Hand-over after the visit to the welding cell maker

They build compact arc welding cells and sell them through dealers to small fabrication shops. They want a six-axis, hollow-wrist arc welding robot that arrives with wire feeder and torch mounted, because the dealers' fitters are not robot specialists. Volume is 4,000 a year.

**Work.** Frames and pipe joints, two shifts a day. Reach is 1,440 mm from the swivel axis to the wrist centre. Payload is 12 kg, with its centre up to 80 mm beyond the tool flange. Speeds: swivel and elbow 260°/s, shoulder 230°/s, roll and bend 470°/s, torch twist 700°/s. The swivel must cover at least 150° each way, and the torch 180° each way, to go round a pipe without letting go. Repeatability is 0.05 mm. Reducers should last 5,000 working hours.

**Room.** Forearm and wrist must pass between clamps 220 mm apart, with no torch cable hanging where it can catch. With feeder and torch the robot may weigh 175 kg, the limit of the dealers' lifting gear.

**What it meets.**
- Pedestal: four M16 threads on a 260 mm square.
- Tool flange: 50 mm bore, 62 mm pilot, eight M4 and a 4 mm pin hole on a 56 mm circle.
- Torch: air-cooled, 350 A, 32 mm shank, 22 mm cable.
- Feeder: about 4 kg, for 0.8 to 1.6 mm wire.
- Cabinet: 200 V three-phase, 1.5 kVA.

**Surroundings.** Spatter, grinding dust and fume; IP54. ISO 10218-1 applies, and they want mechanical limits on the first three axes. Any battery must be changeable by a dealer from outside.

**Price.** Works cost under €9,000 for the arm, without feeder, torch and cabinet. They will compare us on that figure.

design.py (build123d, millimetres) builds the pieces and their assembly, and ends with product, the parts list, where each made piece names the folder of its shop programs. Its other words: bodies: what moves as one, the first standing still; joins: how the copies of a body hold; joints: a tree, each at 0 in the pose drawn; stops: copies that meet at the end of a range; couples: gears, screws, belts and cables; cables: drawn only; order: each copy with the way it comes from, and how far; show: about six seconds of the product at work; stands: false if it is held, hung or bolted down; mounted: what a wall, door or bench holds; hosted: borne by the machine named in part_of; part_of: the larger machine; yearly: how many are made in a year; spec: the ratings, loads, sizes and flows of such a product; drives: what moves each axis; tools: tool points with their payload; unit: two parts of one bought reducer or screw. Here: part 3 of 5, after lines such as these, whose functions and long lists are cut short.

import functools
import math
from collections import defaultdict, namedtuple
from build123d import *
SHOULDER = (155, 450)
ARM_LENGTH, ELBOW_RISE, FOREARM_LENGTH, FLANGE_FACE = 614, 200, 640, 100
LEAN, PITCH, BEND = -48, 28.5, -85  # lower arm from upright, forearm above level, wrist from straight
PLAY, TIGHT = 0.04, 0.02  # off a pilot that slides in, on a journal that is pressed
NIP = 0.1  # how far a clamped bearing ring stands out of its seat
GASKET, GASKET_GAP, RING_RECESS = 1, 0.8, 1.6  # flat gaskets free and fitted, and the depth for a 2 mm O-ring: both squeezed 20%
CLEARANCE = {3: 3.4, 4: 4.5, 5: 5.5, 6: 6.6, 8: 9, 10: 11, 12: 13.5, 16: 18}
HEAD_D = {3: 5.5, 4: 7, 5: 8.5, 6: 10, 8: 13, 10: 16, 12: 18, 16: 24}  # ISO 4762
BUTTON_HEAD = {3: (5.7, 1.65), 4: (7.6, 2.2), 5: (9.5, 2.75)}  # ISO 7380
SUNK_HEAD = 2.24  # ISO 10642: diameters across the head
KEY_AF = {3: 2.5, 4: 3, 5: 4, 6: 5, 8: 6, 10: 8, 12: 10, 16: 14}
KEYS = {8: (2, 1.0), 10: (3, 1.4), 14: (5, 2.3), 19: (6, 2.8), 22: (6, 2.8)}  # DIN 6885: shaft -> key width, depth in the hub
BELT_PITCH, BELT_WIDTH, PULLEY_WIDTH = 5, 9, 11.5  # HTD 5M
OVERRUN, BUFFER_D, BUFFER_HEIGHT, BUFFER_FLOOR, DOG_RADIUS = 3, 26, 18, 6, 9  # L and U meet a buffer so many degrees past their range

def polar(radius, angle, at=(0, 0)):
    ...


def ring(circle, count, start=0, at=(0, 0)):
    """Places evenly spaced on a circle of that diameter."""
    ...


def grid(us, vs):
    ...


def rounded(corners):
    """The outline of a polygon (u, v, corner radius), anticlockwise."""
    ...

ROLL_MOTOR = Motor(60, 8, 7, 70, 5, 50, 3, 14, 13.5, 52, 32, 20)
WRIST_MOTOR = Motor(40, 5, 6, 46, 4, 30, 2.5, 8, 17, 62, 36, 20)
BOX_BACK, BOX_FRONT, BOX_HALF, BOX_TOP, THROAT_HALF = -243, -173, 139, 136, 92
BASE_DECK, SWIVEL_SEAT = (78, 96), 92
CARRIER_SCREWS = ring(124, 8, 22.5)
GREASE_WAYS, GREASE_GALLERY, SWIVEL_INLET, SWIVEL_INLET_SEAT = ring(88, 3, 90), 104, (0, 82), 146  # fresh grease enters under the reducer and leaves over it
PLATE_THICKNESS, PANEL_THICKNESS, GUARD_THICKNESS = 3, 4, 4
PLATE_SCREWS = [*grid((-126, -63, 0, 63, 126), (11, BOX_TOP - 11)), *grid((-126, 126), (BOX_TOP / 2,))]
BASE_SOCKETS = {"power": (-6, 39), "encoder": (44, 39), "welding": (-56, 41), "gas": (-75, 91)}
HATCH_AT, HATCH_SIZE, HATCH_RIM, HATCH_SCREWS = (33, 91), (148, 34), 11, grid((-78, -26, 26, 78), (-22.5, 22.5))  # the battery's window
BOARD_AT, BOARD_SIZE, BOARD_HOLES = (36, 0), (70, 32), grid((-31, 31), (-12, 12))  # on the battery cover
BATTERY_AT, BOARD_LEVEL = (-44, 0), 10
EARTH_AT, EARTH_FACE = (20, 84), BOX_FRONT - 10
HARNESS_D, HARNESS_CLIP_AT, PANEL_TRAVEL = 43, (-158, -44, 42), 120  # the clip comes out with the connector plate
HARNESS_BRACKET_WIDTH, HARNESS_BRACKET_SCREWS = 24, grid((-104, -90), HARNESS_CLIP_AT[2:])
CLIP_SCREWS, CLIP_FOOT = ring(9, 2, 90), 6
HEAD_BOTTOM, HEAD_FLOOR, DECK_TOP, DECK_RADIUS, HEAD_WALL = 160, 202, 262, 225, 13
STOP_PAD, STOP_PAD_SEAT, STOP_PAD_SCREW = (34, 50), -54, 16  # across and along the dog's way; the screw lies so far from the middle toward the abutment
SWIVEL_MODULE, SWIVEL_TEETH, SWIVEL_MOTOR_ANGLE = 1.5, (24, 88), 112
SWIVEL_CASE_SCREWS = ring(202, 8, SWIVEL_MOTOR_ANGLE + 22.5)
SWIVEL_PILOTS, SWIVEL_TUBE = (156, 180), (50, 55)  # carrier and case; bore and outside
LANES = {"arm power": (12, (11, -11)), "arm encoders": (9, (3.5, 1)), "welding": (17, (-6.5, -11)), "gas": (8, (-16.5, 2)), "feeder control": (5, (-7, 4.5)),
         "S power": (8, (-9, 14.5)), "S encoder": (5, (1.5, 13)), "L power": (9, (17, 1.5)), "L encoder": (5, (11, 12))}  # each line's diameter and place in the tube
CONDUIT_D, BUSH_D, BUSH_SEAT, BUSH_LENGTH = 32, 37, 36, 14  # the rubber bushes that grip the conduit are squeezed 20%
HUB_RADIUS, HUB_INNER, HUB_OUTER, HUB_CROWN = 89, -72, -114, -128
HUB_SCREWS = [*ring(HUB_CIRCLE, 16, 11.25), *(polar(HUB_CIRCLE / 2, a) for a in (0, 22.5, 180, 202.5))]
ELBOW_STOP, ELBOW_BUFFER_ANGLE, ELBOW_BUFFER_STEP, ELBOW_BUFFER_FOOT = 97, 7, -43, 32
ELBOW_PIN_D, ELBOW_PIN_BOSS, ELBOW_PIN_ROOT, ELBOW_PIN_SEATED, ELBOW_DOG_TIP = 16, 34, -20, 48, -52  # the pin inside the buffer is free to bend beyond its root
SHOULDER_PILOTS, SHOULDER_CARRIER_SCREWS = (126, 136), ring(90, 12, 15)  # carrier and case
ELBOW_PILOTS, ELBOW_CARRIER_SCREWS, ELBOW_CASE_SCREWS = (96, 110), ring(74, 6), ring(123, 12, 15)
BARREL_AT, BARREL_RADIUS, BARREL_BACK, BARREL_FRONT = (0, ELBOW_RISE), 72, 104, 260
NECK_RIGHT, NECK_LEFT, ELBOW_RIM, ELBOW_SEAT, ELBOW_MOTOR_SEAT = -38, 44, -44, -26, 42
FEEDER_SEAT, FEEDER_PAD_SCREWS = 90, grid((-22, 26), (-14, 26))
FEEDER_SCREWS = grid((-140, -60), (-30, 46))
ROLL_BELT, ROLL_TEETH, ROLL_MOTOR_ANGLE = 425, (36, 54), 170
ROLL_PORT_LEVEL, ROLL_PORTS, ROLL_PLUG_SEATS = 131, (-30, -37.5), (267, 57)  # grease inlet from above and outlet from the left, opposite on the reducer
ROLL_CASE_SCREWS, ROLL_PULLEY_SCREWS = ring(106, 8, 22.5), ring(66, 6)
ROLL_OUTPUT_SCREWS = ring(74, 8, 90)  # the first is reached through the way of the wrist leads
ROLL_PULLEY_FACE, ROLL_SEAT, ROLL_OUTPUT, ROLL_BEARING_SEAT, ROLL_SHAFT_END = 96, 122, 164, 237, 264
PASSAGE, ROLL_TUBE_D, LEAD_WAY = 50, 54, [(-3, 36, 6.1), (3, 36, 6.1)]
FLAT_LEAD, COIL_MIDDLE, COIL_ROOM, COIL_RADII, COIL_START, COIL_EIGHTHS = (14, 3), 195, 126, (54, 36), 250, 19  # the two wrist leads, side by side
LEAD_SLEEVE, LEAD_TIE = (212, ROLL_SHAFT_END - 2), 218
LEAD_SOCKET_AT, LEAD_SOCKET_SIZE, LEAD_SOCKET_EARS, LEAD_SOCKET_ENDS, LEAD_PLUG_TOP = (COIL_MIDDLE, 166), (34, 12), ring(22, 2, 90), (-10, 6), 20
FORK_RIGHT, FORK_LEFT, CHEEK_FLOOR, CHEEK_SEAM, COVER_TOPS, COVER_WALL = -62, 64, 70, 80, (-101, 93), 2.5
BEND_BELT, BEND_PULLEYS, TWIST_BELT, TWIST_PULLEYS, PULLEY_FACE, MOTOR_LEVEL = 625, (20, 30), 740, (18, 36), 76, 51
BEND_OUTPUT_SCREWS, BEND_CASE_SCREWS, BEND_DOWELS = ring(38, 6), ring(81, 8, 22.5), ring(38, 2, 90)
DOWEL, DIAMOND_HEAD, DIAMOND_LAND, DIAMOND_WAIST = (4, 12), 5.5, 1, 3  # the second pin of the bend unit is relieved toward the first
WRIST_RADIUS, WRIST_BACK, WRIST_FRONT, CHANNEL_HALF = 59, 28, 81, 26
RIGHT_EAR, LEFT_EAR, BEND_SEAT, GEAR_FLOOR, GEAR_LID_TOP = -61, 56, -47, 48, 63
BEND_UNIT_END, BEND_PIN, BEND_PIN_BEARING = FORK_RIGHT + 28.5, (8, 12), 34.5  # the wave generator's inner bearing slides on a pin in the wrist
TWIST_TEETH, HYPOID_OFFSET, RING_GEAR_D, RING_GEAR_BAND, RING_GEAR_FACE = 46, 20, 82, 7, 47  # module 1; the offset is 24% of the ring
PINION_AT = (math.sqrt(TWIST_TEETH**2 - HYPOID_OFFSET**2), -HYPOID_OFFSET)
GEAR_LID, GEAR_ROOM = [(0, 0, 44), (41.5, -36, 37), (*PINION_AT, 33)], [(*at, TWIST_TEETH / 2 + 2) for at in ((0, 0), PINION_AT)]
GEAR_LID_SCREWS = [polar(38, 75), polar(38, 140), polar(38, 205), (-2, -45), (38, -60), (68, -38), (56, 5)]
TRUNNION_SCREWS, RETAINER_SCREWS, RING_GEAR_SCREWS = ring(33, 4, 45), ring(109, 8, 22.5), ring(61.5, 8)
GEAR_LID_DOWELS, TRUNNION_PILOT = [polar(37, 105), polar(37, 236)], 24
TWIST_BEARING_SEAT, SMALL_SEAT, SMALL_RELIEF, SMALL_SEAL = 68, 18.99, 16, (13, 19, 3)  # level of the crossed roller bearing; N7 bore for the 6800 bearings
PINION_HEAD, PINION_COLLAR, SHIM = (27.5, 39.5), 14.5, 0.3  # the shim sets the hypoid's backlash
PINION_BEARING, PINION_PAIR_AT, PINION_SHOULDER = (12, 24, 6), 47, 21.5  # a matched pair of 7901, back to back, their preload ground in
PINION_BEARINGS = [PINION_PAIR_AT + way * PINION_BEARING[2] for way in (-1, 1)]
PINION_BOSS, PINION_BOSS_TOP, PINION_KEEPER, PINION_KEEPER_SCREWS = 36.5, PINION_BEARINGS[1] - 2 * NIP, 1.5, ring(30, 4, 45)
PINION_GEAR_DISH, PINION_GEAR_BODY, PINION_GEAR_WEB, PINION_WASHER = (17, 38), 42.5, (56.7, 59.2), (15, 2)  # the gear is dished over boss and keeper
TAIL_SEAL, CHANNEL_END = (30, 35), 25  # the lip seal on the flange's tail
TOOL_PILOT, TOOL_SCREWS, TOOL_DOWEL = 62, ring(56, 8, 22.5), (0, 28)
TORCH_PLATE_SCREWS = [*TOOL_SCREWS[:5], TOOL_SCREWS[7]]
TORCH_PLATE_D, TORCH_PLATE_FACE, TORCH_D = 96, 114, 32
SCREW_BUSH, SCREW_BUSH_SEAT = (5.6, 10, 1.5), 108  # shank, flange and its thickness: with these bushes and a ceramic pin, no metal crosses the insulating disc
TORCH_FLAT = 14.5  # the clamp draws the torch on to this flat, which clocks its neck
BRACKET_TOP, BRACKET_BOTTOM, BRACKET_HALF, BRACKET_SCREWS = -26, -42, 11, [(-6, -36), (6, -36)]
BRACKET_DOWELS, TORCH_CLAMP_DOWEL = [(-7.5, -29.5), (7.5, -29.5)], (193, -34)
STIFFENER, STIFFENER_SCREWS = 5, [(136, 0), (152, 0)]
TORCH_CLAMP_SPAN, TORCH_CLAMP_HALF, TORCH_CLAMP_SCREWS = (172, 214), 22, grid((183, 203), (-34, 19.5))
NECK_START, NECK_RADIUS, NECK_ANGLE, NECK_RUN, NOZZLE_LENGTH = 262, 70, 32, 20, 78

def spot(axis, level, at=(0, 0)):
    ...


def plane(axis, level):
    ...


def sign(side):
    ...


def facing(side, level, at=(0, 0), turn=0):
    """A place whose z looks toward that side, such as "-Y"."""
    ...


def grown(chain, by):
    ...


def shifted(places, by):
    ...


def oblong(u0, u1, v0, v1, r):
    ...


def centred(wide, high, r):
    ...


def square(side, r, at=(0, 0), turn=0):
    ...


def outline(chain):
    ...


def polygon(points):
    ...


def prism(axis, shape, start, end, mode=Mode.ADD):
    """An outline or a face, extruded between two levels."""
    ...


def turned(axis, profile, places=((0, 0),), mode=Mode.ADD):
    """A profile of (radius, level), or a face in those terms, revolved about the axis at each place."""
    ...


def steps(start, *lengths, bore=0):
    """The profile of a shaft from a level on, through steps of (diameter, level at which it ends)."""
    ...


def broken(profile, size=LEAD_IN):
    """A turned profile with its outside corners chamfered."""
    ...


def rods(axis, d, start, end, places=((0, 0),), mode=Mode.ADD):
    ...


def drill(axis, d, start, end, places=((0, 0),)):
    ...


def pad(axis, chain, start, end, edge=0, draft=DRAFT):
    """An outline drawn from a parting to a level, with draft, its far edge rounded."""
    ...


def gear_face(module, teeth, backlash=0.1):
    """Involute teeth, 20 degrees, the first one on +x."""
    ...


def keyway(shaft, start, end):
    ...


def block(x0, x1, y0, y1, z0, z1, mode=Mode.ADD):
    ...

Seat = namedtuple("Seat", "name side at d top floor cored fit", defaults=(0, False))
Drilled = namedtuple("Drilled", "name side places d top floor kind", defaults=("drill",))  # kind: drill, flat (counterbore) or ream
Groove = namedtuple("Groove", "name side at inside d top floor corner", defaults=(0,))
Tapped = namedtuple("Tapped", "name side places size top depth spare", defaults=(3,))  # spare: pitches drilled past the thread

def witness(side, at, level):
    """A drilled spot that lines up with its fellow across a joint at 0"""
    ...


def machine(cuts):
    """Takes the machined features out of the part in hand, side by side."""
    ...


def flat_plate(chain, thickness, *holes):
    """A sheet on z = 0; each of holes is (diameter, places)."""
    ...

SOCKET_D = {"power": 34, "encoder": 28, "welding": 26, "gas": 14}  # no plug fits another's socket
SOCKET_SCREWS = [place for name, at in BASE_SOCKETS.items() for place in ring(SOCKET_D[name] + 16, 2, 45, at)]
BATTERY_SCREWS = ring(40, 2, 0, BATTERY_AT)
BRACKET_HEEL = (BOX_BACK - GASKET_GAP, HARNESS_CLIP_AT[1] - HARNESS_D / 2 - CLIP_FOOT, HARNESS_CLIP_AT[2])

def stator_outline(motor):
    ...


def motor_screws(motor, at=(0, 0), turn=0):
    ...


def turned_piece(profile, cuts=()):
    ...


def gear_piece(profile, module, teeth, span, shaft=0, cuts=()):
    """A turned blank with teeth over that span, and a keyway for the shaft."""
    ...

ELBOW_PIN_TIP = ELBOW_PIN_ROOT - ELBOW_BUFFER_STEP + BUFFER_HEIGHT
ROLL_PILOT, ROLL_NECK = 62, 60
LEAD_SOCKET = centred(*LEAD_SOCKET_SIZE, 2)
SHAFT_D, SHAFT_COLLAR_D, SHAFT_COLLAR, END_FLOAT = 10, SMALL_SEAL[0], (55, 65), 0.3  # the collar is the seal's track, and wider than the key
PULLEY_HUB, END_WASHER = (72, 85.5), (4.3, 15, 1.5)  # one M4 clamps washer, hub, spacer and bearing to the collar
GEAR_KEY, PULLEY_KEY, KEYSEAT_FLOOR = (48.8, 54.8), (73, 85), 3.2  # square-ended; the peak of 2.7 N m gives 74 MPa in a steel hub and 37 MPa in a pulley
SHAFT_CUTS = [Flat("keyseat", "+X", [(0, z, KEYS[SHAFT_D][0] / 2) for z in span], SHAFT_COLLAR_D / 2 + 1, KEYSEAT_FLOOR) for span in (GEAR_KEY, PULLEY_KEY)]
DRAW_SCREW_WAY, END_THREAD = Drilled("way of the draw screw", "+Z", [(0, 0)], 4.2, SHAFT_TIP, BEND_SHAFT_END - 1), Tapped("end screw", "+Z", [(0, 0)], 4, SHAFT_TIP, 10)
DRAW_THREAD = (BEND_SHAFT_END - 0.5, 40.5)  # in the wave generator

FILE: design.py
GEAR_LID_CUTS = [Drilled("shaft way", "+Y", [(0, 0)], SMALL_RELIEF, GEAR_LID_TOP, LEFT_EAR - 1),
                 Seat("trunnion pilot", "+Y", (0, 0), TRUNNION_PILOT, GEAR_LID_TOP, GEAR_LID_TOP - 4, SMALL_RELIEF, True),
                 Tapped("trunnion screws", "+Y", TRUNNION_SCREWS, 4, GEAR_LID_TOP, 9),
                 Drilled("counterbores", "+Y", GEAR_LID_SCREWS, 6, GEAR_LID_TOP, GEAR_LID_TOP - 3, "flat"),
                 Drilled("screw holes", "+Y", GEAR_LID_SCREWS, CLEARANCE[3], GEAR_LID_TOP - 3, LEFT_EAR - 1),
                 Drilled("dowel holes", "+Y", GEAR_LID_DOWELS, 4.02, GEAR_LID_TOP, LEFT_EAR - 2, "ream"),
                 Seat("pinion gear room", "-Y", PINION_AT, PINION_GEAR_BODY + 2.5, LEFT_EAR, PINION_GEAR_WEB[1] + 0.5),
                 Seat("end washer room", "-Y", PINION_AT, PINION_WASHER[0] + 2, PINION_GEAR_WEB[1] + 0.5, PINION_GEAR_WEB[1] + PINION_WASHER[1] + 0.5)]


def make_wrist_gear_lid():
    with BuildPart() as part:
        prism("Y", GEAR_LID, LEFT_EAR, GEAR_LID_TOP)
        machine(GEAR_LID_CUTS)
    return part.part


TRUNNION_BORE = steps(GEAR_LID_TOP - 3, (SMALL_SEAL[1], GEAR_LID_TOP), (SMALL_RELIEF, SHAFT_COLLAR[1]), (SMALL_SEAT, 75))[1:-1]
TRUNNION_PROFILE = broken([*steps(GEAR_LID_TOP - 3, (TRUNNION_PILOT - PLAY, GEAR_LID_TOP), (45 - 0.03, 73.3), (48, 75))[1:-1], *reversed(TRUNNION_BORE)], 0.3)
TRUNNION_CUTS = [Drilled("counterbores", "+Z", TRUNNION_SCREWS, 8, 75, 69, "flat"), Drilled("screw holes", "+Z", TRUNNION_SCREWS, CLEARANCE[4], 69, GEAR_LID_TOP - 1)]
TWIST_GEAR_TEETH = (0.5, 6.5)
TWIST_GEAR_PROFILE = broken(steps(0, (12.6, TWIST_GEAR_TEETH[0]), (TWIST_TEETH + 2, TWIST_GEAR_TEETH[1]), (12.6, 7), bore=SHAFT_D), 0.3)
PINION_GEAR_HUB, PINION_GEAR_FLOOR, PINION_GEAR_BACK = (round(level - GEAR_FLOOR, 1) for level in (PINION_BEARINGS[1], *PINION_GEAR_WEB))
PINION_GEAR_PROFILE = broken([(SHAFT_D / 2, PINION_GEAR_HUB), (PINION_GEAR_DISH[1] / 2, PINION_GEAR_HUB), (PINION_GEAR_DISH[1] / 2, TWIST_GEAR_TEETH[0]),
                              *steps(TWIST_GEAR_TEETH[0], (TWIST_TEETH + 2, TWIST_GEAR_TEETH[1]), (PINION_GEAR_BODY, PINION_GEAR_BACK), bore=SHAFT_D)[1:]], 0.3)
PINION_GEAR_CUTS = [Groove("room for the keeper", "-Z", (0, 0), *PINION_GEAR_DISH, PINION_GEAR_HUB, PINION_GEAR_FLOOR, 1)]
PINION_END, PINION_KEY_RISE = PINION_GEAR_WEB[1] - END_FLOAT, PINION_BEARINGS[1] + 0.1 - GEAR_KEY[0]
PINION_THREAD = END_THREAD._replace(top=PINION_END)
RETAINER_FACE = 90.5

RETAINER_PROFILE = broken([*steps(WRIST_FRONT, (2 * WRIST_RADIUS, RETAINER_FACE), bore=87)[:-1], (45, RETAINER_FACE), (45, RETAINER_FACE - 8), (43.5, RETAINER_FACE - 8)])
RETAINER_CUTS = [Drilled("counterbores", "+Z", RETAINER_SCREWS, 6, RETAINER_FACE, 87, "flat"), Drilled("screw holes", "+Z", RETAINER_SCREWS, CLEARANCE[3], 87, WRIST_FRONT - 1),
                 witness("+Y", (0, 87), WRIST_RADIUS)]
FLANGE_JOURNALS = (55 - PLAY, 70 - 0.01, 75)  # inner seal, bearing and outer seal
FLANGE_PROFILE = broken(steps(TAIL_SEAL[0] + 0.7, *zip(FLANGE_JOURNALS, (TWIST_BEARING_SEAT + NIP, WRIST_FRONT, RETAINER_FACE + 1)), (96, 96), (TOOL_PILOT - PLAY, FLANGE_FACE), bore=PASSAGE))
FLANGE_CUTS = [Tapped("tool screws", "+Z", TOOL_SCREWS, 4, FLANGE_FACE, 8), Drilled("pin hole", "+Z", [TOOL_DOWEL], 4, FLANGE_FACE, FLANGE_FACE - 6, "ream"),
               Tapped("ring gear screws", "-Z", RING_GEAR_SCREWS, 3, TWIST_BEARING_SEAT + NIP, 9), witness("+Y", (0, 94), 48)]


def make_wrist_trunnion():
    return turned_piece(TRUNNION_PROFILE, TRUNNION_CUTS)


def make_twist_gear():
    return gear_piece(TWIST_GEAR_PROFILE, 1, TWIST_TEETH, TWIST_GEAR_TEETH, SHAFT_D)


def make_pinion_gear():
    """Its hub clamps the inner rings of the hypoid pinion's bearings"""
    return gear_piece(PINION_GEAR_PROFILE, 1, TWIST_TEETH, TWIST_GEAR_TEETH, SHAFT_D, PINION_GEAR_CUTS)


def make_pinion_bearing_keeper():
    """It clamps their outer rings on the shim, and takes the hypoid's outward thrust"""
    return flat_plate([(0, 0, PINION_BOSS / 2)], PINION_KEEPER, (PINION_SHOULDER, [(0, 0)]), (CLEARANCE[3], PINION_KEEPER_SCREWS))


def make_bearing_retainer():
    return turned_piece(RETAINER_PROFILE, RETAINER_CUTS)


def make_tool_flange():
    return turned_piece(FLANGE_PROFILE, FLANGE_CUTS)


# ================================================================ torch mount
INSULATOR_PROFILE = broken([(TOOL_PILOT / 2 + 0.05, 97), *steps(97, (90, 103), (47.9, 105), bore=42)[1:], (21, FLANGE_FACE), (TOOL_PILOT / 2 + 0.05, FLANGE_FACE)], 0.3)
INSULATOR_CUTS = [Drilled("bush holes", "+Z", TORCH_PLATE_SCREWS, SCREW_BUSH[0] + 0.2, 103, FLANGE_FACE - 1), Drilled("pin hole", "+Z", [TOOL_DOWEL], 4.2, 103, FLANGE_FACE - 1)]
TORCH_PLATE_PROFILE = broken([(24, 103), *steps(103, (TORCH_PLATE_D, TORCH_PLATE_FACE), bore=42)[1:], (21, 105.5), (24, 105.5)], 0.8)
TORCH_PLATE_CUTS = [Drilled("bush holes", "+Z", TORCH_PLATE_SCREWS, SCREW_BUSH[0] + 0.2, TORCH_PLATE_FACE, 102),
                    Drilled("bracket dowel holes", "+Z", BRACKET_DOWELS, 3.02, TORCH_PLATE_FACE, 101, "ream"),
                    Drilled("counterbores", "+Z", TORCH_PLATE_SCREWS, SCREW_BUSH[1] + 1, TORCH_PLATE_FACE, SCREW_BUSH_SEAT, "flat"),
                    Drilled("pin hole", "-Z", [TOOL_DOWEL], 4.02, 103, 108, "ream"),  # blind, so that the ceramic pin is captive
                    Drilled("bracket screw holes", "-Z", BRACKET_SCREWS, CLEARANCE[5], 103, TORCH_PLATE_FACE + 1),
                    Drilled("counterbores", "-Z", BRACKET_SCREWS, 9.5, 103, 108.5, "flat")]
TORCH_BRACKET_CUTS = [Tapped("plate screws", "-X", BRACKET_SCREWS, 5, TORCH_PLATE_FACE, 12),
                      Drilled("plate dowel holes", "-X", BRACKET_DOWELS, 3, TORCH_PLATE_FACE, TORCH_PLATE_FACE + 7, "ream"),
                      Drilled("clamp dowel hole", "-Y", [TORCH_CLAMP_DOWEL], 4, -BRACKET_HALF, BRACKET_HALF + 2, "ream"),
                      Drilled("clamp screw holes", "-Y", TORCH_CLAMP_SCREWS[::2], CLEARANCE[5], -BRACKET_HALF, BRACKET_HALF + 1),
                      Drilled("stiffener screw holes", "-Z", STIFFENER_SCREWS, CLEARANCE[5], BRACKET_BOTTOM, BRACKET_TOP + 1)]
TORCH_JAW = [(0.5, BRACKET_TOP), (BRACKET_HALF, BRACKET_TOP), (BRACKET_HALF, BRACKET_BOTTOM), (18, BRACKET_BOTTOM), (18, -19), (TORCH_CLAMP_HALF, -12),
             (TORCH_CLAMP_HALF, 24.5), (TORCH_CLAMP_HALF - 1, 25.5), (0.5, 25.5)]
TORCH_CLAMP_CUTS = [Tapped("clamp screws", "+Y", TORCH_CLAMP_SCREWS, 5, TORCH_CLAMP_HALF, 23.5), Drilled("dowel hole", "+Y", [TORCH_CLAMP_DOWEL], 4.02, 18, BRACKET_HALF - 2, "ream")]
TORCH_CAP_CUTS = [Drilled("counterbores", "-Y", TORCH_CLAMP_SCREWS, 9, -TORCH_CLAMP_HALF, -17, "flat"), Drilled("screw holes", "-Y", TORCH_CLAMP_SCREWS, CLEARANCE[5], -17, 0)]


def make_insulating_disc():
    return turned_piece(INSULATOR_PROFILE, INSULATOR_CUTS)


def make_torch_plate():
    return turned_piece(TORCH_PLATE_PROFILE, TORCH_PLATE_CUTS)


def make_torch_bracket():
    with BuildPart() as part:
        block(TORCH_PLATE_FACE, TORCH_CLAMP_SPAN[1], -BRACKET_HALF, BRACKET_HALF, BRACKET_BOTTOM, BRACKET_TOP)
        machine(TORCH_BRACKET_CUTS)
    return part.part


def make_bracket_stiffener():
    return flat_plate(oblong(TORCH_PLATE_FACE + 1, TORCH_CLAMP_SPAN[0] - 6, -8, 8, 2), STIFFENER, (5, STIFFENER_SCREWS))


def torch_section():
    """The torch's shank: round, with one flat."""
    half = math.sqrt(TORCH_D**2 / 4 - TORCH_FLAT**2)
    return Face(Wire([Edge.make_three_point_arc((TORCH_FLAT, half), (-TORCH_D / 2, 0), (TORCH_FLAT, -half)), Edge.make_line((TORCH_FLAT, -half), (TORCH_FLAT, half))]))


def torch_jaw(way, cuts=()):
    """Half of the split clamp: the upper screws draw it shut on the torch, the lower ones pinch the bracket."""
    with BuildPart() as part:
        prism("X", polygon([(way * y, z) for y, z in TORCH_JAW]), *TORCH_CLAMP_SPAN)
        prism("X", torch_section(), *TORCH_CLAMP_SPAN, Mode.SUBTRACT)
        machine(cuts)
    return part.part


def make_torch_clamp():
    return torch_jaw(1, TORCH_CLAMP_CUTS)


def make_torch_clamp_cap():
    return torch_jaw(-1, TORCH_CAP_CUTS)


FEEDER_PLATE, VALVE_AT, VALVE_SCREWS, VALVE_PORTS = 5, (-163, 8), ring(68, 2, 90), grid((-18, -6), (-11,))


def make_feeder_bracket():
    return flat_plate(rounded([(-178, -40, 8), (-50, -40, 20), (40, -28, 10), (40, 40, 10), (-50, 58, 20), (-178, 58, 8)]), FEEDER_PLATE,
                      (CLEARANCE[8], FEEDER_PAD_SCREWS), (CLEARANCE[6], FEEDER_SCREWS), (4, shifted(VALVE_SCREWS, VALVE_AT)))


# ================================================================ bought units
# A servo motor stands on its flange at z = 0, its shaft pointing to -z.
def make_motor_stator(m):
    body = 0.9 * m.flange
    with BuildPart() as part:
        prism("Z", square(m.flange, m.corner), 0, m.plate)
        prism("Z", stator_outline(m), m.plate, m.stator)
        rods("Z", m.pilot - PLAY, -m.spigot, 0)
        if m.flange >= 100:
            for turn in range(0, 360, 90):  # cooling ribs
                with Locations(Rot(0, 0, turn)), Locations(*((body / 2, across * m.flange / 14, m.stator * 0.5) for across in (-1, 0, 1))):
                    Box(5, m.flange / 30, m.stator * 0.6)
        turned("Z", steps(-m.spigot, (m.shaft + 3.06, m.plate - 0.05), (m.flange / 2 + 1, m.stator - m.plate + 0.05), (m.shaft + 0.06, m.stator)), mode=Mode.SUBTRACT)
        drill("Z", CLEARANCE[m.bolt] if m.flange >= 100 else m.bolt, 0, m.plate, motor_screws(m))
    return part.part


def shaft_thread(m):
    """Size and depth of the thread in the end of a motor's shaft."""
    return (6, 17) if m.shaft > 14 else (5, 10)


def make_motor_rotor(m):
    with BuildPart() as part:
        turned("Z", steps(-m.reach, (m.shaft - 0.01, -m.spigot - 1), (m.shaft + 3, m.plate), (m.flange / 2, m.stator - m.plate), (m.shaft, m.stator + m.brake + 8)))
        width, depth = KEYS[m.shaft]
        block(0, m.shaft / 2 + depth - 0.3, -width / 2 + 0.01, width / 2 - 0.01, -m.reach + 1, -m.spigot - 2)
        if m is not WRIST_MOTOR:
            drill("Z", shaft_thread(m)[0], -m.reach, shaft_thread(m)[1] - m.reach)
    return part.part


def make_motor_brake(m):
    end = m.stator + m.brake
    with BuildPart() as part:
        turned("Z", broken(steps(m.stator, (0.88 * m.flange, end), bore=m.shaft + 1), m.flange / 30))
        if m.flange >= 100:
            with Locations((0, 0, m.stator + 0.42 * m.brake)), PolarLocations(0.44 * m.flange, 28):
                Box(6, 3.5, 0.7 * m.brake)
            block(0.3 * m.flange, 0.5 * m.flange + 12, -14, 14, m.stator + 4, end - 6)  # keyed power and brake plug
            rods("Z", 18, end - 6, end + 14, [(0.5 * m.flange + 2, 0)])
            turned("Z", broken(steps(m.stator, (11, end - 5), (7, end - 1))), ring(0.89 * m.flange, 4, 45))  # tie bolts in their bosses
    return part.part


PLUG_SCREW, PLUG_PINS, PLUG_LEAD, PLUG_HEIGHT = (3.5, 0), oblong(7.5, 14.5, -6, 6, 1), 23.5, 9  # on the tail of a wrist motor
WRIST_MOTOR_END = WRIST_MOTOR.stator + WRIST_MOTOR.brake + WRIST_MOTOR.encoder
LEAD_PINS = [oblong(x - 6, x + 6, -4.5, 3, 1) for x in (-9.5, 9.5)]


def make_motor_encoder(m):
    start = m.stator + m.brake
    end = start + m.encoder
    with BuildPart() as part:
        turned("Z", [(0, start + 9), (m.shaft / 2 + 0.5, start + 9), (m.shaft / 2 + 0.5, start), (0.4 * m.flange, start), (0.37 * m.flange, start + 0.4 * m.encoder), (0.27 * m.flange, end - 5), (0, end - 5)])
        add(pad("Z", oblong(-0.2 * m.flange, 0.42 * m.flange, -0.2 * m.flange, 0.2 * m.flange, m.flange / 16), start + 10, end, m.flange / 50))  # head with its keyed plug
        if m is WRIST_MOTOR:
            prism("Z", grown(PLUG_PINS, 0.1), end - 3, end, Mode.SUBTRACT)
            drill("Z", 3, end - 5, end, [PLUG_SCREW])
    return part.part


def make_motor_plug():
    """Its screw lies to one side of its pins, so it fits one way only; the lead leaves along the motor."""
    with BuildPart() as part:
        prism("Z", oblong(-1, PLUG_LEAD + 5, -8, 8, 3), 0, PLUG_HEIGHT)
        prism("Z", PLUG_PINS, -2.5, 0)
        drill("Z", CLEARANCE[3], 0, PLUG_HEIGHT, [PLUG_SCREW])
        drill("Z", 6, PLUG_HEIGHT - 3, PLUG_HEIGHT, [PLUG_SCREW])
    return part.part


def make_lead_socket():
    """Its ears lie on z = 0, and the clamp at its back grips both flat leads; the pins lie off the middle, so the plug fits one way only."""
    back, face = LEAD_SOCKET_ENDS
    with BuildPart() as part:
        prism("Z", LEAD_SOCKET, back, face)
        prism("Z", [(*at, 4) for at in LEAD_SOCKET_EARS], 0, 3)
        for pins in LEAD_PINS:
            prism("Z", grown(pins, 0.1), face - 5, face, Mode.SUBTRACT)
        drill("Z", CLEARANCE[3], 0, 3, LEAD_SOCKET_EARS)
        drill("Z", 3, face - 8, face)
    return part.part


def make_lead_plug():
    face = LEAD_SOCKET_ENDS[1]
    with BuildPart() as part:
        prism("Z", LEAD_SOCKET, face, LEAD_PLUG_TOP)
        for pins in LEAD_PINS:
            prism("Z", pins, face - 4.5, face)
        turned("Z", steps(face, (CLEARANCE[3], LEAD_PLUG_TOP - 4), (6, LEAD_PLUG_TOP)), mode=Mode.SUBTRACT)
    return part.part


def make_lead_sleeve():
    """Round both flat leads; squeezed into the slot of the roll shaft, it keeps them off its edges."""
    with BuildPart() as part:
        prism("Z", grown(LEAD_WAY, 0.2), *LEAD_SLEEVE)
        prism("Z", shifted(centred(FLAT_LEAD[0], 2 * FLAT_LEAD[1], 1.5), (0, LEAD_WAY[0][1])), *LEAD_SLEEVE, Mode.SUBTRACT)
    return part.part


def make_cable_tie():
    """It draws the sleeve, with the leads in it, down on to the roll shaft."""
    inside = [(0, 0, ROLL_NECK / 2), *reversed(LEAD_WAY)]
    with BuildPart() as part:
        prism("Z", grown(inside, 1.2), 0, 4.8)
        block(-3, 3, -ROLL_NECK / 2 - 6, -ROLL_NECK / 2, -1.5, 6.3)
        prism("Z", inside, -2, 7, Mode.SUBTRACT)
    return part.part


def cycloidal_case(axis, start, outside, carrier_d, pins, groove, screw_d, screws, flange):
    """The ring of a cycloidal reducer: its needle ring lies between the two main bearings."""
    with BuildPart() as part:
        turned(axis, broken(steps(start, *outside, bore=carrier_d + 0.02)))
        turned(axis, steps(pins[0], (carrier_d + 2, pins[1]), bore=carrier_d - 14))
        turned(axis, steps(groove[1] - 1.4, (groove[0] + 1, groove[1] + 1.4), bore=groove[0] - 3.3), mode=Mode.SUBTRACT)
        drill(axis, screw_d, *flange, screws)
    return part.part


def cycloidal_carrier(axis, outside, pins, carrier_d, bore, size, screws, thread):
    with BuildPart() as part:
        turned(axis, broken(outside))
        turned(axis, steps(pins[0] - 0.05, (carrier_d + 2, pins[1] + 0.05), bore=carrier_d - 15), mode=Mode.SUBTRACT)
        turned(axis, bore, mode=Mode.SUBTRACT)
        drill(axis, size, *thread, screws)
    return part.part


SWIVEL_RING, SHOULDER_RING, ELBOW_RING = (SWIVEL_PILOTS[1], 162.6), (SHOULDER_PILOTS[1], -78), (ELBOW_PILOTS[1], -20)  # O-rings: bore and level


def make_swivel_case():
    return cycloidal_case("Z", 100, [(184, 144), (222, HEAD_BOTTOM), (SWIVEL_PILOTS[1] - PLAY, 165.5)], 156, (118, 146), SWIVEL_RING, CLEARANCE[10], SWIVEL_CASE_SCREWS, (144, HEAD_BOTTOM))


def make_swivel_carrier():
    with BuildPart() as part:
        add(cycloidal_carrier("Z", steps(SWIVEL_SEAT, (SWIVEL_PILOTS[0] - PLAY, 164)), (118, 146), 156, steps(SWIVEL_SEAT, (57, 135.95), (77, 142.05), (70.06, 164)), 12, CARRIER_SCREWS, (SWIVEL_SEAT, 113)))
        drill("Z", 8, SWIVEL_SEAT, 164, GREASE_WAYS)  # the open bores of the three cranks, which lead the grease through the discs
    return part.part


def make_swivel_centre_gear():
    with BuildPart() as part:
        turned("Z", steps(136, (76, 142), (70, 170)))
        prism("Z", gear_face(SWIVEL_MODULE, SWIVEL_TEETH[1]), 170, 182)
        drill("Z", 57, 130, 190)
    return part.part


def make_shoulder_case():
    with BuildPart() as part:
        add(cycloidal_case("Y", -103, [(SHOULDER_PILOTS[1] - PLAY, HUB_INNER), (165, -54)], 122, (-86, -70), SHOULDER_RING, 8, HUB_SCREWS, (HUB_INNER, -54)))
        turned("Y", steps(-103, (124, -100), bore=22))  # end plate
    return part.part


def make_shoulder_carrier():
    return cycloidal_carrier("Y", steps(-99, (122 - PLAY, -53.5), (SHOULDER_PILOTS[0] - PLAY, -48)), (-86, -70), 122, steps(-99, (20.1, -56), (37, -48)), 10, SHOULDER_CARRIER_SCREWS, (-48, -69))


def make_elbow_case():
    return cycloidal_case("Y", ELBOW_RIM, [(108, -38), (133, ELBOW_SEAT), (ELBOW_PILOTS[1] - PLAY, 10)], 96, (-26, -6), ELBOW_RING, CLEARANCE[5], ELBOW_CASE_SCREWS, (-38, ELBOW_SEAT))


def make_elbow_carrier():
    return cycloidal_carrier("Y", steps(-50, (ELBOW_PILOTS[0] - PLAY, 10)), (-26, -6), 96, steps(-50, (16.1, 0), (32, 10)), 10, ELBOW_CARRIER_SCREWS, (-50, -30))


def make_input_gear(m, sleeve, stem, length):
    """A reducer's input pinion, keyed on the motor's shaft and drawn up by one screw."""
    with BuildPart() as part:
        turned("Z", broken(steps(-length, (stem, -m.reach - 8), (sleeve, -m.spigot - 1), bore=CLEARANCE[6])))
        drill("Z", m.shaft, -m.reach - 0.5, 0)
        keyway(m.shaft, -m.reach, 0)
    return part.part


def make_roll_case():
    with BuildPart() as part:
        turned("Z", broken(steps(106, (94, 112), (116, ROLL_SEAT), (96 - PLAY, 158))))
        turned("Z", steps(106, (74.06, 113.95), (81, 146), (84.06, 149.95), (91, 154.05), (84.06, 158)), mode=Mode.SUBTRACT)
        drill("Z", CLEARANCE[4], 112, ROLL_SEAT, ROLL_CASE_SCREWS)
        drill("Y", 4, 20, 50, [(ROLL_PORTS[0], ROLL_PORT_LEVEL)])  # grease ports
        drill("X", 4, 0, 50, [(ROLL_PORTS[1], ROLL_PORT_LEVEL)])
    return part.part


def make_roll_flexspline():
    with BuildPart() as part:
        turned("Z", steps(120, (80.5, 146.5), (84, 150), (90, 154), (84, 158.5), (88, ROLL_OUTPUT)))
        turned("Z", steps(120, (79, 147), (55.1, ROLL_OUTPUT - 3.5), (ROLL_PILOT, ROLL_OUTPUT)), mode=Mode.SUBTRACT)
        drill("Z", 5, ROLL_OUTPUT - 10, ROLL_OUTPUT, ROLL_OUTPUT_SCREWS)
    return part.part


def make_roll_wave_generator():
    with BuildPart() as part:
        turned("Z", steps(ROLL_PULLEY_FACE - 4, (59 - PLAY, ROLL_PULLEY_FACE), (74, 114), (78.9, 132), (62, 146.9), bore=55.1))
        drill("Z", 3, ROLL_PULLEY_FACE, ROLL_PULLEY_FACE + 9, ROLL_PULLEY_SCREWS)
    return part.part


def make_bend_case():
    with BuildPart() as part:
        turned("Y", broken(steps(-60.5, (72, -54), (90, BEND_SEAT), (60 - PLAY, BEND_UNIT_END))))
        turned("Y", steps(-61, (52.06, -59.05), (61, -55.95), (52.06, BEND_UNIT_END)), mode=Mode.SUBTRACT)
        drill("Y", CLEARANCE[4], -54, BEND_SEAT, BEND_CASE_SCREWS)
    return part.part


def make_bend_flexspline():
    with BuildPart() as part:
        turned("Y", steps(FORK_RIGHT, (52, -59), (60, -56), (52, BEND_UNIT_END - 0.5)))
        turned("Y", steps(FORK_RIGHT, (SMALL_SEAL[1], -54), (50, BEND_UNIT_END)), mode=Mode.SUBTRACT)
        drill("Y", 4, FORK_RIGHT, -54, BEND_OUTPUT_SCREWS)
        drill("Y", 4.02, FORK_RIGHT, -56, BEND_DOWELS)
    return part.part


def make_bend_wave_generator():
    """The draw screw pulls its hub against the collar of the bend shaft."""
    with BuildPart() as part:
        turned("Z", steps(BEND_PIN_BEARING, (49.9, BEND_PIN_BEARING + 8), (18, SHAFT_COLLAR[0])))
        turned("Z", steps(BEND_PIN_BEARING, (16 - 0.01, BEND_PIN_BEARING + 5), (14, DRAW_THREAD[1]), (4, DRAW_THREAD[0]), (SHAFT_D, SHAFT_COLLAR[0])), mode=Mode.SUBTRACT)
        keyway(SHAFT_D, DRAW_THREAD[0], SHAFT_COLLAR[0])
    return part.part


def make_hypoid_ring_gear():
    """Its teeth stand on the band round its face; they are not drawn"""
    toe = RING_GEAR_D / 2 - RING_GEAR_BAND
    with BuildPart() as part:
        turned("Z", [(27.5, 60), (toe, 60), (toe, RING_GEAR_FACE), *steps(RING_GEAR_FACE + 0.5, (RING_GEAR_D, 66), (78, TWIST_BEARING_SEAT), bore=55)[1:]])
        drill("Z", CLEARANCE[3], 60, TWIST_BEARING_SEAT, RING_GEAR_SCREWS)
    return part.part


def make_hypoid_pinion():
    """Its tapered head overhangs the two bearings; an end screw draws the spur gear and their inner rings against its collar."""
    (tip, heel), (inner, outer), keyseat = PINION_HEAD, PINION_BEARINGS, SHAFT_CUTS[0]
    with BuildPart() as part:
        turned("Z", [(0, tip), (5, tip), (5.9, heel), *broken(steps(heel, (PINION_COLLAR, inner), (PINION_BEARING[0] + 0.005, outer - END_FLOAT), (SHAFT_D - 0.01, PINION_END)), 0.3)[1:]])
        machine([keyseat._replace(chain=shifted(keyseat.chain, (0, PINION_KEY_RISE))), PINION_THREAD, Seat("countersink", "+Z", (0, 0), PINION_THREAD.size, PINION_END, PINION_END - 1, fit=True)])
    return part.part


def pulley_radius(teeth):
    """Over the teeth of an HTD 5M pulley."""
    return teeth * BELT_PITCH / (2 * math.pi) - 0.57


def pulley_teeth(teeth, flanged=True):
    """HTD 5M: round grooves 2.16 deep, whose flanks flare into tips of radius 0.48."""
    r, tip, groove = pulley_radius(teeth), 0.48, 1.6
    half = math.degrees(math.asin(2.15 / (r - tip)))
    prism("Z", [(*polar(at, k * 360 / teeth + a), size) for k in range(teeth) for at, a, size in ((r - tip, -half, tip), (r - 2.16 + groove, 0, -groove), (r - tip, half, tip))], 0, PULLEY_WIDTH)
    if flanged:
        for level in (0, PULLEY_WIDTH - 0.8):
            rods("Z", round(2 * r) + 4, level, level + 0.8)


def make_driven_pulley(teeth):
    """Its long hub takes the whole key."""
    start, end = (level - PULLEY_FACE for level in PULLEY_HUB)
    with BuildPart() as part:
        pulley_teeth(teeth)
        rods("Z", 18, start, 0)
        turned("Z", steps(start, (SHAFT_D, end), (END_WASHER[1] + 1, PULLEY_WIDTH)), mode=Mode.SUBTRACT)
        keyway(SHAFT_D, start, end)
    return part.part


def make_wrist_pulley(teeth):
    with BuildPart() as part:
        pulley_teeth(teeth)
        drill("Z", WRIST_MOTOR.shaft, 0, PULLEY_WIDTH)
        keyway(WRIST_MOTOR.shaft, 0, PULLEY_WIDTH)
        drill("X", 4, -pulley_radius(teeth) - 0.5, 0, [(0, PULLEY_WIDTH / 2)])
    return part.part


ROLL_PULLEY_HUB, ROLL_PULLEY_RECESS, ROLL_WHEEL_RECESS = 15.5, 5.5, 2.5


def make_roll_motor_pulley():
    with BuildPart() as part:
        pulley_teeth(ROLL_TEETH[0])
        rods("Z", 24, PULLEY_WIDTH, ROLL_PULLEY_HUB)
        turned("Z", steps(0, (22, ROLL_PULLEY_RECESS), (ROLL_MOTOR.shaft, ROLL_PULLEY_HUB)), mode=Mode.SUBTRACT)
        keyway(ROLL_MOTOR.shaft, 0, ROLL_PULLEY_HUB)
    return part.part


def make_roll_input_pulley():
    with BuildPart() as part:
        pulley_teeth(ROLL_TEETH[1], flanged=False)
        turned("Z", steps(0, (73, ROLL_WHEEL_RECESS), (59, PULLEY_WIDTH)), mode=Mode.SUBTRACT)
        drill("Z", CLEARANCE[3], 0, PULLEY_WIDTH, ROLL_PULLEY_SCREWS)
    return part.part


def make_belt(motor_at, teeth):
    """Round the motor's pulley and the one on the origin, in the middle of their width; its teeth are not drawn"""
    inside, edge = [(0, 0, pulley_radius(teeth[1])), (*motor_at, pulley_radius(teeth[0]))], (PULLEY_WIDTH - BELT_WIDTH) / 2
    with BuildPart() as part:
        prism("Z", grown(inside, 1.7), edge, edge + BELT_WIDTH)
        prism("Z", inside, edge, edge + BELT_WIDTH, Mode.SUBTRACT)
    return part.part


def make_buffer():
    """It is stretched over the elbow's stop pin, and its foot fills the room in which that pin bends."""
    return turned_piece(steps(0, (ELBOW_BUFFER_FOOT - 0.2, ELBOW_PIN_TIP - BUFFER_HEIGHT), (BUFFER_D, ELBOW_PIN_TIP), bore=ELBOW_PIN_D - 0.6))


def make_stop_pad():
    """The dog squeezes it along y against the abutment, by 25 mm and with 38 kN at the arm's full 471 J.
    With the arm laid back, its weight makes that 29 mm and 44 kN. The screw only keeps the pad in place."""
    with BuildPart() as part:
        prism("Z", centred(*STOP_PAD, 5), 0, BUFFER_HEIGHT)
        turned("Z", steps(0, (CLEARANCE[6], BUFFER_FLOOR), (11, BUFFER_HEIGHT)), [(0, STOP_PAD_SCREW)], Mode.SUBTRACT)
    return part.part


def make_sleeve(bore, outside, width):
    """A washer, seal, stand-off or bearing ring."""
    return turned_piece(steps(0, (outside, width), bore=bore))


def make_angular_ring(bore, outside, width, side):
    """The inner (-1) or outer (1) ring of an angular contact bearing, whose outer shoulder lies on z = 0."""
    middle, rise, rim = (bore + outside) / 4 + side * PLAY / 2, width / 2 * math.tan(math.radians(25)), (outside if side > 0 else bore) / 2
    return turned_piece([(middle - rise, 0), (rim, 0), (rim, width), (middle + rise, width)])


def make_oil_seal(bore, outside, width):
    """Its open side, which faces the grease, lies on z = 0."""
    wall = 1.5 if width > 5 else 1
    return turned_piece([(bore / 2 + wall, 0), (bore / 2 - 0.1, wall), (bore / 2 + 1, width), (outside / 2 + 0.02, width), (outside / 2 + 0.02, 0),
                         (outside / 2 - wall, 0), (outside / 2 - wall, width - wall), (bore / 2 + 1 + wall, width - wall)])


def make_o_ring(bore, cord):
    with BuildPart() as part:
        Torus((bore + cord) / 2, cord / 2)
    return part.part


def countersink(size, top=0):
    """The profile of a countersunk head."""
    return [(0, top - SUNK_HEAD * size / 2), (SUNK_HEAD * size / 2, top), (0, top)]


def make_countersunk_washer():
    outside, thickness = PINION_WASHER
    with BuildPart() as part:
        rods("Z", outside, 0, thickness)
        turned("Z", countersink(PINION_THREAD.size, thickness), mode=Mode.SUBTRACT)
    return part.part


def make_screw(size, length, kind="Screw"):
    with BuildPart() as part:
        turned("Z", [(0, -length), (0.38 * size, -length), (size / 2, 0.12 * size - length), (size / 2, 0), (0, 0)])
        hexagon = lambda across: polygon(ring(across / math.cos(math.pi / 6), 6))
        if kind == "Screw":
            turned("Z", [(0, 0), (HEAD_D[size] / 2, 0), (HEAD_D[size] / 2, 0.9 * size), (HEAD_D[size] * 0.45, size), (0, size)])
            prism("Z", hexagon(KEY_AF[size]), 0.45 * size, size, Mode.SUBTRACT)
        elif kind == "Button screw":
            d, high = BUTTON_HEAD[size]
            turned("Z", [(0, 0), (d / 2, 0), (d / 2, 0.15 * high), (0.45 * d, 0.4 * high), (0.21 * d, high), (0, high)])
            prism("Z", hexagon(0.6 * size), 0.4 * high, high, Mode.SUBTRACT)
        elif kind == "Countersunk screw":
            turned("Z", countersink(size))
            prism("Z", hexagon(0.6 * size), -0.4 * size, 0, Mode.SUBTRACT)
        elif kind == "Set screw":
            prism("Z", hexagon(size / 2), -2.3, 0, Mode.SUBTRACT)
        else:
            prism("Z", hexagon(1.5 * size), 0, 0.625 * size)
    return part.part


def make_dowel(d, length):
    return turned_piece(broken(steps(0, (d, length)), d / 10))


def make_diamond_pin():
    """Its head bears on two narrow lands, on x: it clocks the piece and lets the distance to the round pin vary by 0.1 each way"""
    d, length = DOWEL
    with BuildPart() as part:
        turned("Z", broken(steps(0, (d, length - DIAMOND_HEAD), (d - PLAY, length)), d / 10))
        for way in (-1, 1):
            relief = [(-d / 2, DIAMOND_LAND / 2), (0, DIAMOND_WAIST / 2), (d / 2, DIAMOND_LAND / 2), (d / 2, d), (-d / 2, d)]
            prism("Z", polygon([(x, way * y) for x, y in relief]), length - DIAMOND_HEAD, length, Mode.SUBTRACT)
    return part.part


def make_key(span):
    width = KEYS[SHAFT_D][0]
    with BuildPart() as part:
        block(KEYSEAT_FLOOR, KEYSEAT_FLOOR + width, -width / 2, width / 2, *span)
    return part.part


def make_socket(d):
    """A keyed panel socket; its flange lies on z = 0 and its terminals point to -z."""
    with BuildPart() as part:
        prism("Z", square(d + 12, 4), 0, 4)
        turned("Z", steps(-16, (d, 20)))
        drill("Z", d - 5, 6, 20)
        block(-1.5, 1.5, d / 2 - 4, d / 2 - 1, 6, 19)
        rods("Z", 10, 0, 4, ring(d + 16, 2, -45))
        drill("Z", CLEARANCE[4], 0, 4, ring(d + 16, 2, -45))
        turned("Z", steps(0, (d + 7.4, RING_RECESS), bore=d + 2), mode=Mode.SUBTRACT)
    return part.part


def make_battery_pack():
    with BuildPart() as part:
        prism("Z", oblong(-28, 28, -16, 16, 4), 0, 20)
        drill("Z", 4, 0, 9, ring(40, 2))
    return part.part


def make_clip(d):
    """A rubber-lined spring clip on two screws: its foot lies on z = 0, and what it holds runs along y."""
    with BuildPart() as part:
        rods("Y", d + 4.5, -9, 9, [(0, d / 2 + CLIP_FOOT)])
        block(-8, 8, -9, 9, 0, 8)
        drill("Y", d, -10, 10, [(0, d / 2 + CLIP_FOOT)])
        block(-5.2, 5.2, -10, 10, 3, 2 * d + 10, Mode.SUBTRACT)
        drill("Z", CLEARANCE[3], 0, 3, CLIP_SCREWS)
    return part.part


def make_earth_lug():
    with BuildPart() as part:
        prism("Z", [(0, 0, 5.5), (-9, 0, 3)], 0, 2)
        rods("X", 6, -19, -8, [(0, 3)])
        drill("Z", 5.3, 0, 2)
    return part.part

def make_insulating_bush():
    """Its flange stands on z = 0, and its shank reaches through the torch plate into the insulating disc."""
    shank, flange, thickness = SCREW_BUSH
    return turned_piece(steps(-7.5, (shank, 0), (flange, thickness), bore=4.2))


def make_snap_bush():
    return turned_piece(broken(steps(-10, (SWIVEL_TUBE[0] + 0.08, 0), (54, 2), bore=45), 0.8))


def make_harness_seal():
    """Pressed into the top of the swivel tube, it closes round each line."""
    with BuildPart() as part:
        turned("Z", broken(steps(-14, (SWIVEL_TUBE[0] + 2.2, 0), (60, 3)), 1))
        for d, at in LANES.values():
            drill("Z", d, -14, 3, [at])
    return part.part


def make_screw_plug(size, collar=0):
    with BuildPart() as part:
        turned("Z", broken(steps(-8, (size, 0))))
        if collar:
            turned("Z", steps(-2, (collar, 0)))
        prism("Z", polygon(ring(size / 2 / math.cos(math.pi / 6), 6)), -4, 0, Mode.SUBTRACT)
    return part.part


LINER_D = 11


def make_conduit_elbow():
    """Its thread points to -z and its mouth to +x; the wire liner comes in at its back."""
    with BuildPart() as part:
        turned("Z", steps(-12, (25, 0), (34, 6), (30, 20)))
        turned("X", outline(rounded([(0.5, -20, 0.1), (20, -20, 14), (20, 30, 2), (0.5, 30, 0.1)])), [(0, 25)])
        drill("X", LINER_D, -21, -10, [(0, 25)])
        drill("Z", 21, -12, 28)
        drill("X", CONDUIT_D + 1, -11, 30, [(0, 25)])
    return part.part


FEEDER_FLOOR, FEED_ROLLS = FEEDER_SEAT + FEEDER_PLATE, (-128, -80)
FEEDER_INSERTS = 10.5  # blind, so that 5.5 mm of solid plastic parts the live frame from the earthed screws


def make_feeder_base():
    with BuildPart() as part:
        prism("Z", oblong(-176, -46, -39, 56, 6), FEEDER_FLOOR, FEEDER_FLOOR + 16)
        drill("Z", 6, FEEDER_FLOOR, FEEDER_FLOOR + FEEDER_INSERTS, FEEDER_SCREWS)
    return part.part


def make_feeder_frame():
    with BuildPart() as part:
        prism("Z", oblong(-178, -44, -40, 57, 4), FEEDER_FLOOR + 16, FEEDER_FLOOR + 21)
        prism("Y", rounded([(-172, 114, 2), (-46, 114, 2), (-40, 222, 10), (-184, 222, 10), (-184, 170, 20)]), 8, 20)
        turned("Y", broken(steps(20, (72, 92), (44, 100)), 4), [(-86, 168)])  # worm gear case
        for x0, x1 in ((-184, -152), (-58, -40)):  # wire guides
            block(x0, x1, -12, 8, 186, 213)
        prism("Y", [(-160, 226, 5), (-128, 220, 9), (-80, 220, 9), (-52, 224, 7)], -20, -13)  # pressure arm
        rods("Y", 10, -24, 8, [*grid(FEED_ROLLS, (182, 217)), (-104, 150), (-52, 220)])
        rods("Y", 13, -6, 8, [(-160, 132), (-158, 164), (-58, 134), (-54, 166)])
        rods("Z", 6, 213, 236, [(-166, -4)])
        turned("X", steps(-185, (10, -170), (3, -30)), [BARREL_AT], Mode.SUBTRACT)
    return part.part


def make_wire_inlet():
    return turned_piece(broken(steps(-11, (10, 0), (15, 20), (10, 40), bore=3)))


def make_feed_rolls():
    """Two geared pairs, driven by the gear between them."""
    with BuildPart() as part:
        for d, at in [(47, (-104, 150)), *((36, at) for at in grid(FEED_ROLLS, (182, 217)))]:
            turned("Y", broken(steps(8, (d - 6, 1), (d, -7), (18, -12), bore=10), 1), [at])
            drill("Y", 3, 2, -8, ring(d, 14, 0, at))
    return part.part


def make_feeder_motor():
    with BuildPart() as part:
        turned("Z", broken(steps(196, (46, 216), (68, 318)), 3), [(-86, 60)])
        add(pad("Y", oblong(-104, -68, 276, 314, 4), 40, 20, 2))  # encoder box
        drill("Y", 72, 0, 100, [(-86, 168)])
    return part.part


def make_pressure_knob():
    with BuildPart() as part:
        turned("Z", broken(steps(236, (17, 266)), 2), [(-166, -4)])
        drill("Z", 3, 240, 266, ring(18, 8, 0, (-166, -4)))
    return part.part


def make_power_block():
    return turned_piece(broken(steps(0, (24, 18), (19, 36), bore=3)))


def make_gas_valve():
    """It hangs from its foot at z = 0, with both hose tails toward +x."""
    with BuildPart() as part:
        prism("Z", [(*at, 7) for at in VALVE_SCREWS], -2, 0)
        prism("Z", oblong(-12, 12, -26, 2, 3), -21, 0)
        turned("Y", broken(steps(1, (21, 27)), 1.5), [(0, -11)])
        rods("X", 7, 10, 24, VALVE_PORTS)
        drill("Z", CLEARANCE[4], -2, 0, VALVE_SCREWS)
    return part.part


def make_torch_body():
    return turned_piece([(3, 118), (14, 118), (14, 140), (18.5, 152), (18.5, 168), (12, 168), (12, 218), (19.5, 218), (18.5, 238), (13, 240), (12, 247), (3, 247)])


def make_torch_sleeve():
    with BuildPart() as part:
        rods("Z", 39, 168, TORCH_CLAMP_SPAN[0])
        prism("Z", torch_section(), *TORCH_CLAMP_SPAN)
        rods("Z", 42, TORCH_CLAMP_SPAN[1], 218)
        drill("Z", 24, 168, 218)
    return part.part


NECK_END = Pos(NECK_START, 0, -NECK_RADIUS) * Rot(0, NECK_ANGLE, 0) * Pos(NECK_RUN, 0, NECK_RADIUS) * facing("+X", 0)


def make_torch_neck():
    with BuildPart() as part:
        with BuildLine(Plane.XZ):
            Line((247, 0), (NECK_START, 0))
            bow = CenterArc((NECK_START, -NECK_RADIUS), NECK_RADIUS, 90, -NECK_ANGLE)
            PolarLine(bow @ 1, NECK_RUN, -NECK_ANGLE)
        with BuildSketch(plane("X", 247)):
            Circle(8)
            Circle(3, mode=Mode.SUBTRACT)
        sweep()
    return part.part


def make_gas_diffuser():
    with BuildPart() as part:
        turned("Z", steps(0, (18, 11), (15, 24), (10, 44), bore=6))
        drill("X", 2.5, -6, 6, [(0, 32)])
    return part.part


def make_contact_tip():
    return turned_piece([(0.7, 38), (3, 38), (3, 44), (4, 44), (4, 70), (2.5, NOZZLE_LENGTH + 2), (0.7, NOZZLE_LENGTH + 2)])


def make_gas_nozzle():
    return turned_piece([(7.5, 11), (10, 11), (10, NOZZLE_LENGTH - 6), (9, NOZZLE_LENGTH), (7.5, NOZZLE_LENGTH)])


ARM = Pos(SHOULDER[0], 0, SHOULDER[1]) * Rot(0, LEAN, 0)
ELBOW = ARM * Pos(0, 0, ARM_LENGTH) * Rot(0, -LEAN - PITCH, 0)
FOREARM = ELBOW * Pos(FOREARM_LENGTH, 0, ELBOW_RISE)
WRIST = FOREARM * Rot(0, -BEND, 0)
FLOOR, BARREL, TOOL = Pos(), ELBOW * facing("+X", 0, BARREL_AT), WRIST * facing("+X", 0)
PANEL = facing("+X", BOX_BACK - GASKET_GAP - PANEL_THICKNESS)
BATTERY_COVER = PANEL * Pos(*HATCH_AT, -GASKET_GAP - PLATE_THICKNESS)


def point(frame, *at):
    return [round(v, 3) for v in (frame * Pos(*at)).position]


def way(frame, side):
    return [round(v, 6) for v in (frame * Pos(spot(side[1], sign(side)))).position - frame.position]


# ================================================================ where each copy sits, in the order of assembly
# Cap screws are of class 12.9, and every screw goes in with threadlocker. The roll and bend reducers, forearm root, roll gear cover,
# wrist gear lid, trunnion, bearing retainer, round cover, elbow cover and conduit strap are bedded in liquid gasket;
# so is the shank of the draw screw in the bend shaft, which keeps the reducer's oil from the belt
PLACES, BODIES, JOINS, SCREWS, ROTORS = defaultdict(list), defaultdict(list), [], {}, {}
STANDARDS = {"Screw": "ISO4762", "Button screw": "ISO7380", "Countersunk screw": "ISO10642", "Set screw": "ISO4026", "Bolt": "ISO4017"}


def copy(piece, body, place, pressed_in=None):
    PLACES[piece].append(place)
    name = f"{piece}-{len(PLACES[piece])}"
    BODIES[body].append(name)
    if pressed_in:
        JOINS.append([name, pressed_in, "press"])
    return name


def step(frame, side, travel, *names):
    return {"put": list(names), "from": way(frame, side), "travel": travel}


def group(name, first, *rest):
    return {"group": name, "steps": [{"put": first}, *rest]}


def screws(size, length, body, frame, side, level, places=((0, 0),), kind="Screw"):
    piece = f"{kind} M{size}x{length}"
    SCREWS[piece] = (size, length, kind)
    return step(frame, side, length + 1, *(copy(piece, body, frame * facing(side, level, at)) for at in places))


def motor(name, axis, body, place, turn=0):
    """The four parts of a servo motor; its rotor is a body of its own."""
    parts = [copy(f"{name} motor stator", body, place), copy(f"{name} motor rotor", f"{axis} rotor", place * Rot(0, 0, turn)),
             copy(f"{name} motor brake", body, place), copy(f"{name} motor encoder", body, place)]
    ROTORS[axis] = (body, place, parts[:2])
    return parts


def bearing(name, place, outer_body, housing, inner_body, shaft=None):
    return [copy(f"{name} outer ring", outer_body, place, housing), copy(f"{name} inner ring", inner_body, place, shaft)]


def sealed_plug(body, frame, side, level, at):
    """A screw on a copper ring shuts a grease way."""
    seat = frame * facing(side, level, at)
    return [step(seat, "+Z", 10, copy("Sealing ring", body, seat)), screws(8, 10, body, seat, "+Z", 1)]


def flush_plugs(body, frame, side, level, places):
    return step(frame, side, 12, *(copy("Grease plug", body, frame * facing(side, level, at)) for at in places))


def dowels(body, frame, side, level, places, pressed_in, piece="Dowel"):
    """Pins pressed in from that side, down to a level."""
    return step(frame, side, 30, *(copy(piece, body, frame * facing(side, level, at), pressed_in) for at in places))


def face_ring(size, body, floor):
    """An O-ring on the floor of its recess."""
    return step(floor, "+Z", 20, copy(f"O-ring {size}x2", body, floor * Pos(0, 0, RING_RECESS / 2)))


def gasket(piece, body, seat, side):
    """It is drawn free, a tenth into each face."""
    return step(seat, side, 20, copy(piece, body, seat * Pos(0, 0, (sign(side) * GASKET_GAP - GASKET) / 2)))


def clip(piece, body, seat):
    return [step(seat, "+Z", 20, copy(piece, body, seat)), screws(3, 6, body, seat, "+Z", 3, CLIP_SCREWS, "Button screw")]


def conduit_bush(body, place, collar, piece="Conduit bush"):
    """Screws draw the collar and a flat piece together on it."""
    name = copy(piece, body, place)
    JOINS.append([name, collar, "clamp"])
    return name


def base_steps():
    sockets = {"power": "Robot socket", "encoder": "Encoder socket", "welding": "Welding socket", "gas": "Gas coupling"}
    return [
        {"put": [copy("Base", "base", FLOOR)]},
        step(FLOOR, "+Z", 80, copy("Oil seal 55x72", "base", facing("-Z", SWIVEL_SEAT - 2), "Base-1")),
        face_ring(GREASE_GALLERY - 4, "base", facing("+Z", SWIVEL_SEAT - RING_RECESS)),
        step(FLOOR, "+Y", 12, copy("Inlet screw", "base", facing("+Y", SWIVEL_INLET_SEAT, SWIVEL_INLET))),
        step(FLOOR, "-X", 70, copy("Earth lug", "base", facing("-X", EARTH_FACE, EARTH_AT))),
        screws(5, 10, "base", FLOOR, "-X", EARTH_FACE - 2, [EARTH_AT], "Button screw"),
        gasket("Panel gasket", "base", facing("+X", BOX_BACK), "-Z"),
        group("panel", [copy("Connector plate", "base", PANEL)],
              *(face_ring(SOCKET_D[name] + 2, "base", PANEL * facing("-Z", 0, at)) for name, at in BASE_SOCKETS.items()),
              step(PANEL, "-Z", 20, *(copy(sockets[name], "base", PANEL * facing("-Z", 0, at)) for name, at in BASE_SOCKETS.items())),
              screws(4, 8, "base", PANEL, "-Z", -4, SOCKET_SCREWS, "Button screw"),
              step(PANEL, "+Z", 20, copy("Harness bracket", "base", facing("+X", BRACKET_HEEL[0], BRACKET_HEEL[1:]))),
              screws(5, 10, "base", PANEL, "-Z", 0, HARNESS_BRACKET_SCREWS, "Button screw"),
              *clip("Harness clip", "base", facing("+Y", BRACKET_HEEL[1], HARNESS_CLIP_AT[::2], 90))),
        step(FLOOR, "-X", PANEL_TRAVEL, "@panel"),
        screws(5, 12, "base", PANEL, "-Z", 0, PLATE_SCREWS),
        gasket("Battery cover gasket", "base", PANEL * Pos(*HATCH_AT), "-Z"),
        group("battery cover", [copy("Battery cover", "base", BATTERY_COVER)],
              step(PANEL, "-Z", 12, *(copy("Stand-off", "base", BATTERY_COVER * Pos(*at), "Battery cover-1") for at in shifted(BOARD_HOLES, BOARD_AT))),
              step(PANEL, "+Z", 20, copy("Battery board", "base", BATTERY_COVER * Pos(*BOARD_AT, BOARD_LEVEL))),
              screws(3, 6, "base", BATTERY_COVER, "+Z", BOARD_LEVEL + 1.6, shifted(BOARD_HOLES, BOARD_AT)),
              step(PANEL, "+Z", 20, copy("Battery pack", "base", BATTERY_COVER * Pos(*BATTERY_AT, PLATE_THICKNESS))),
              screws(4, 10, "base", BATTERY_COVER, "-Z", 0, BATTERY_SCREWS)),
        step(FLOOR, "-X", 40, "@battery cover"),
        screws(4, 8, "base", BATTERY_COVER, "-Z", 0, HATCH_SCREWS)]
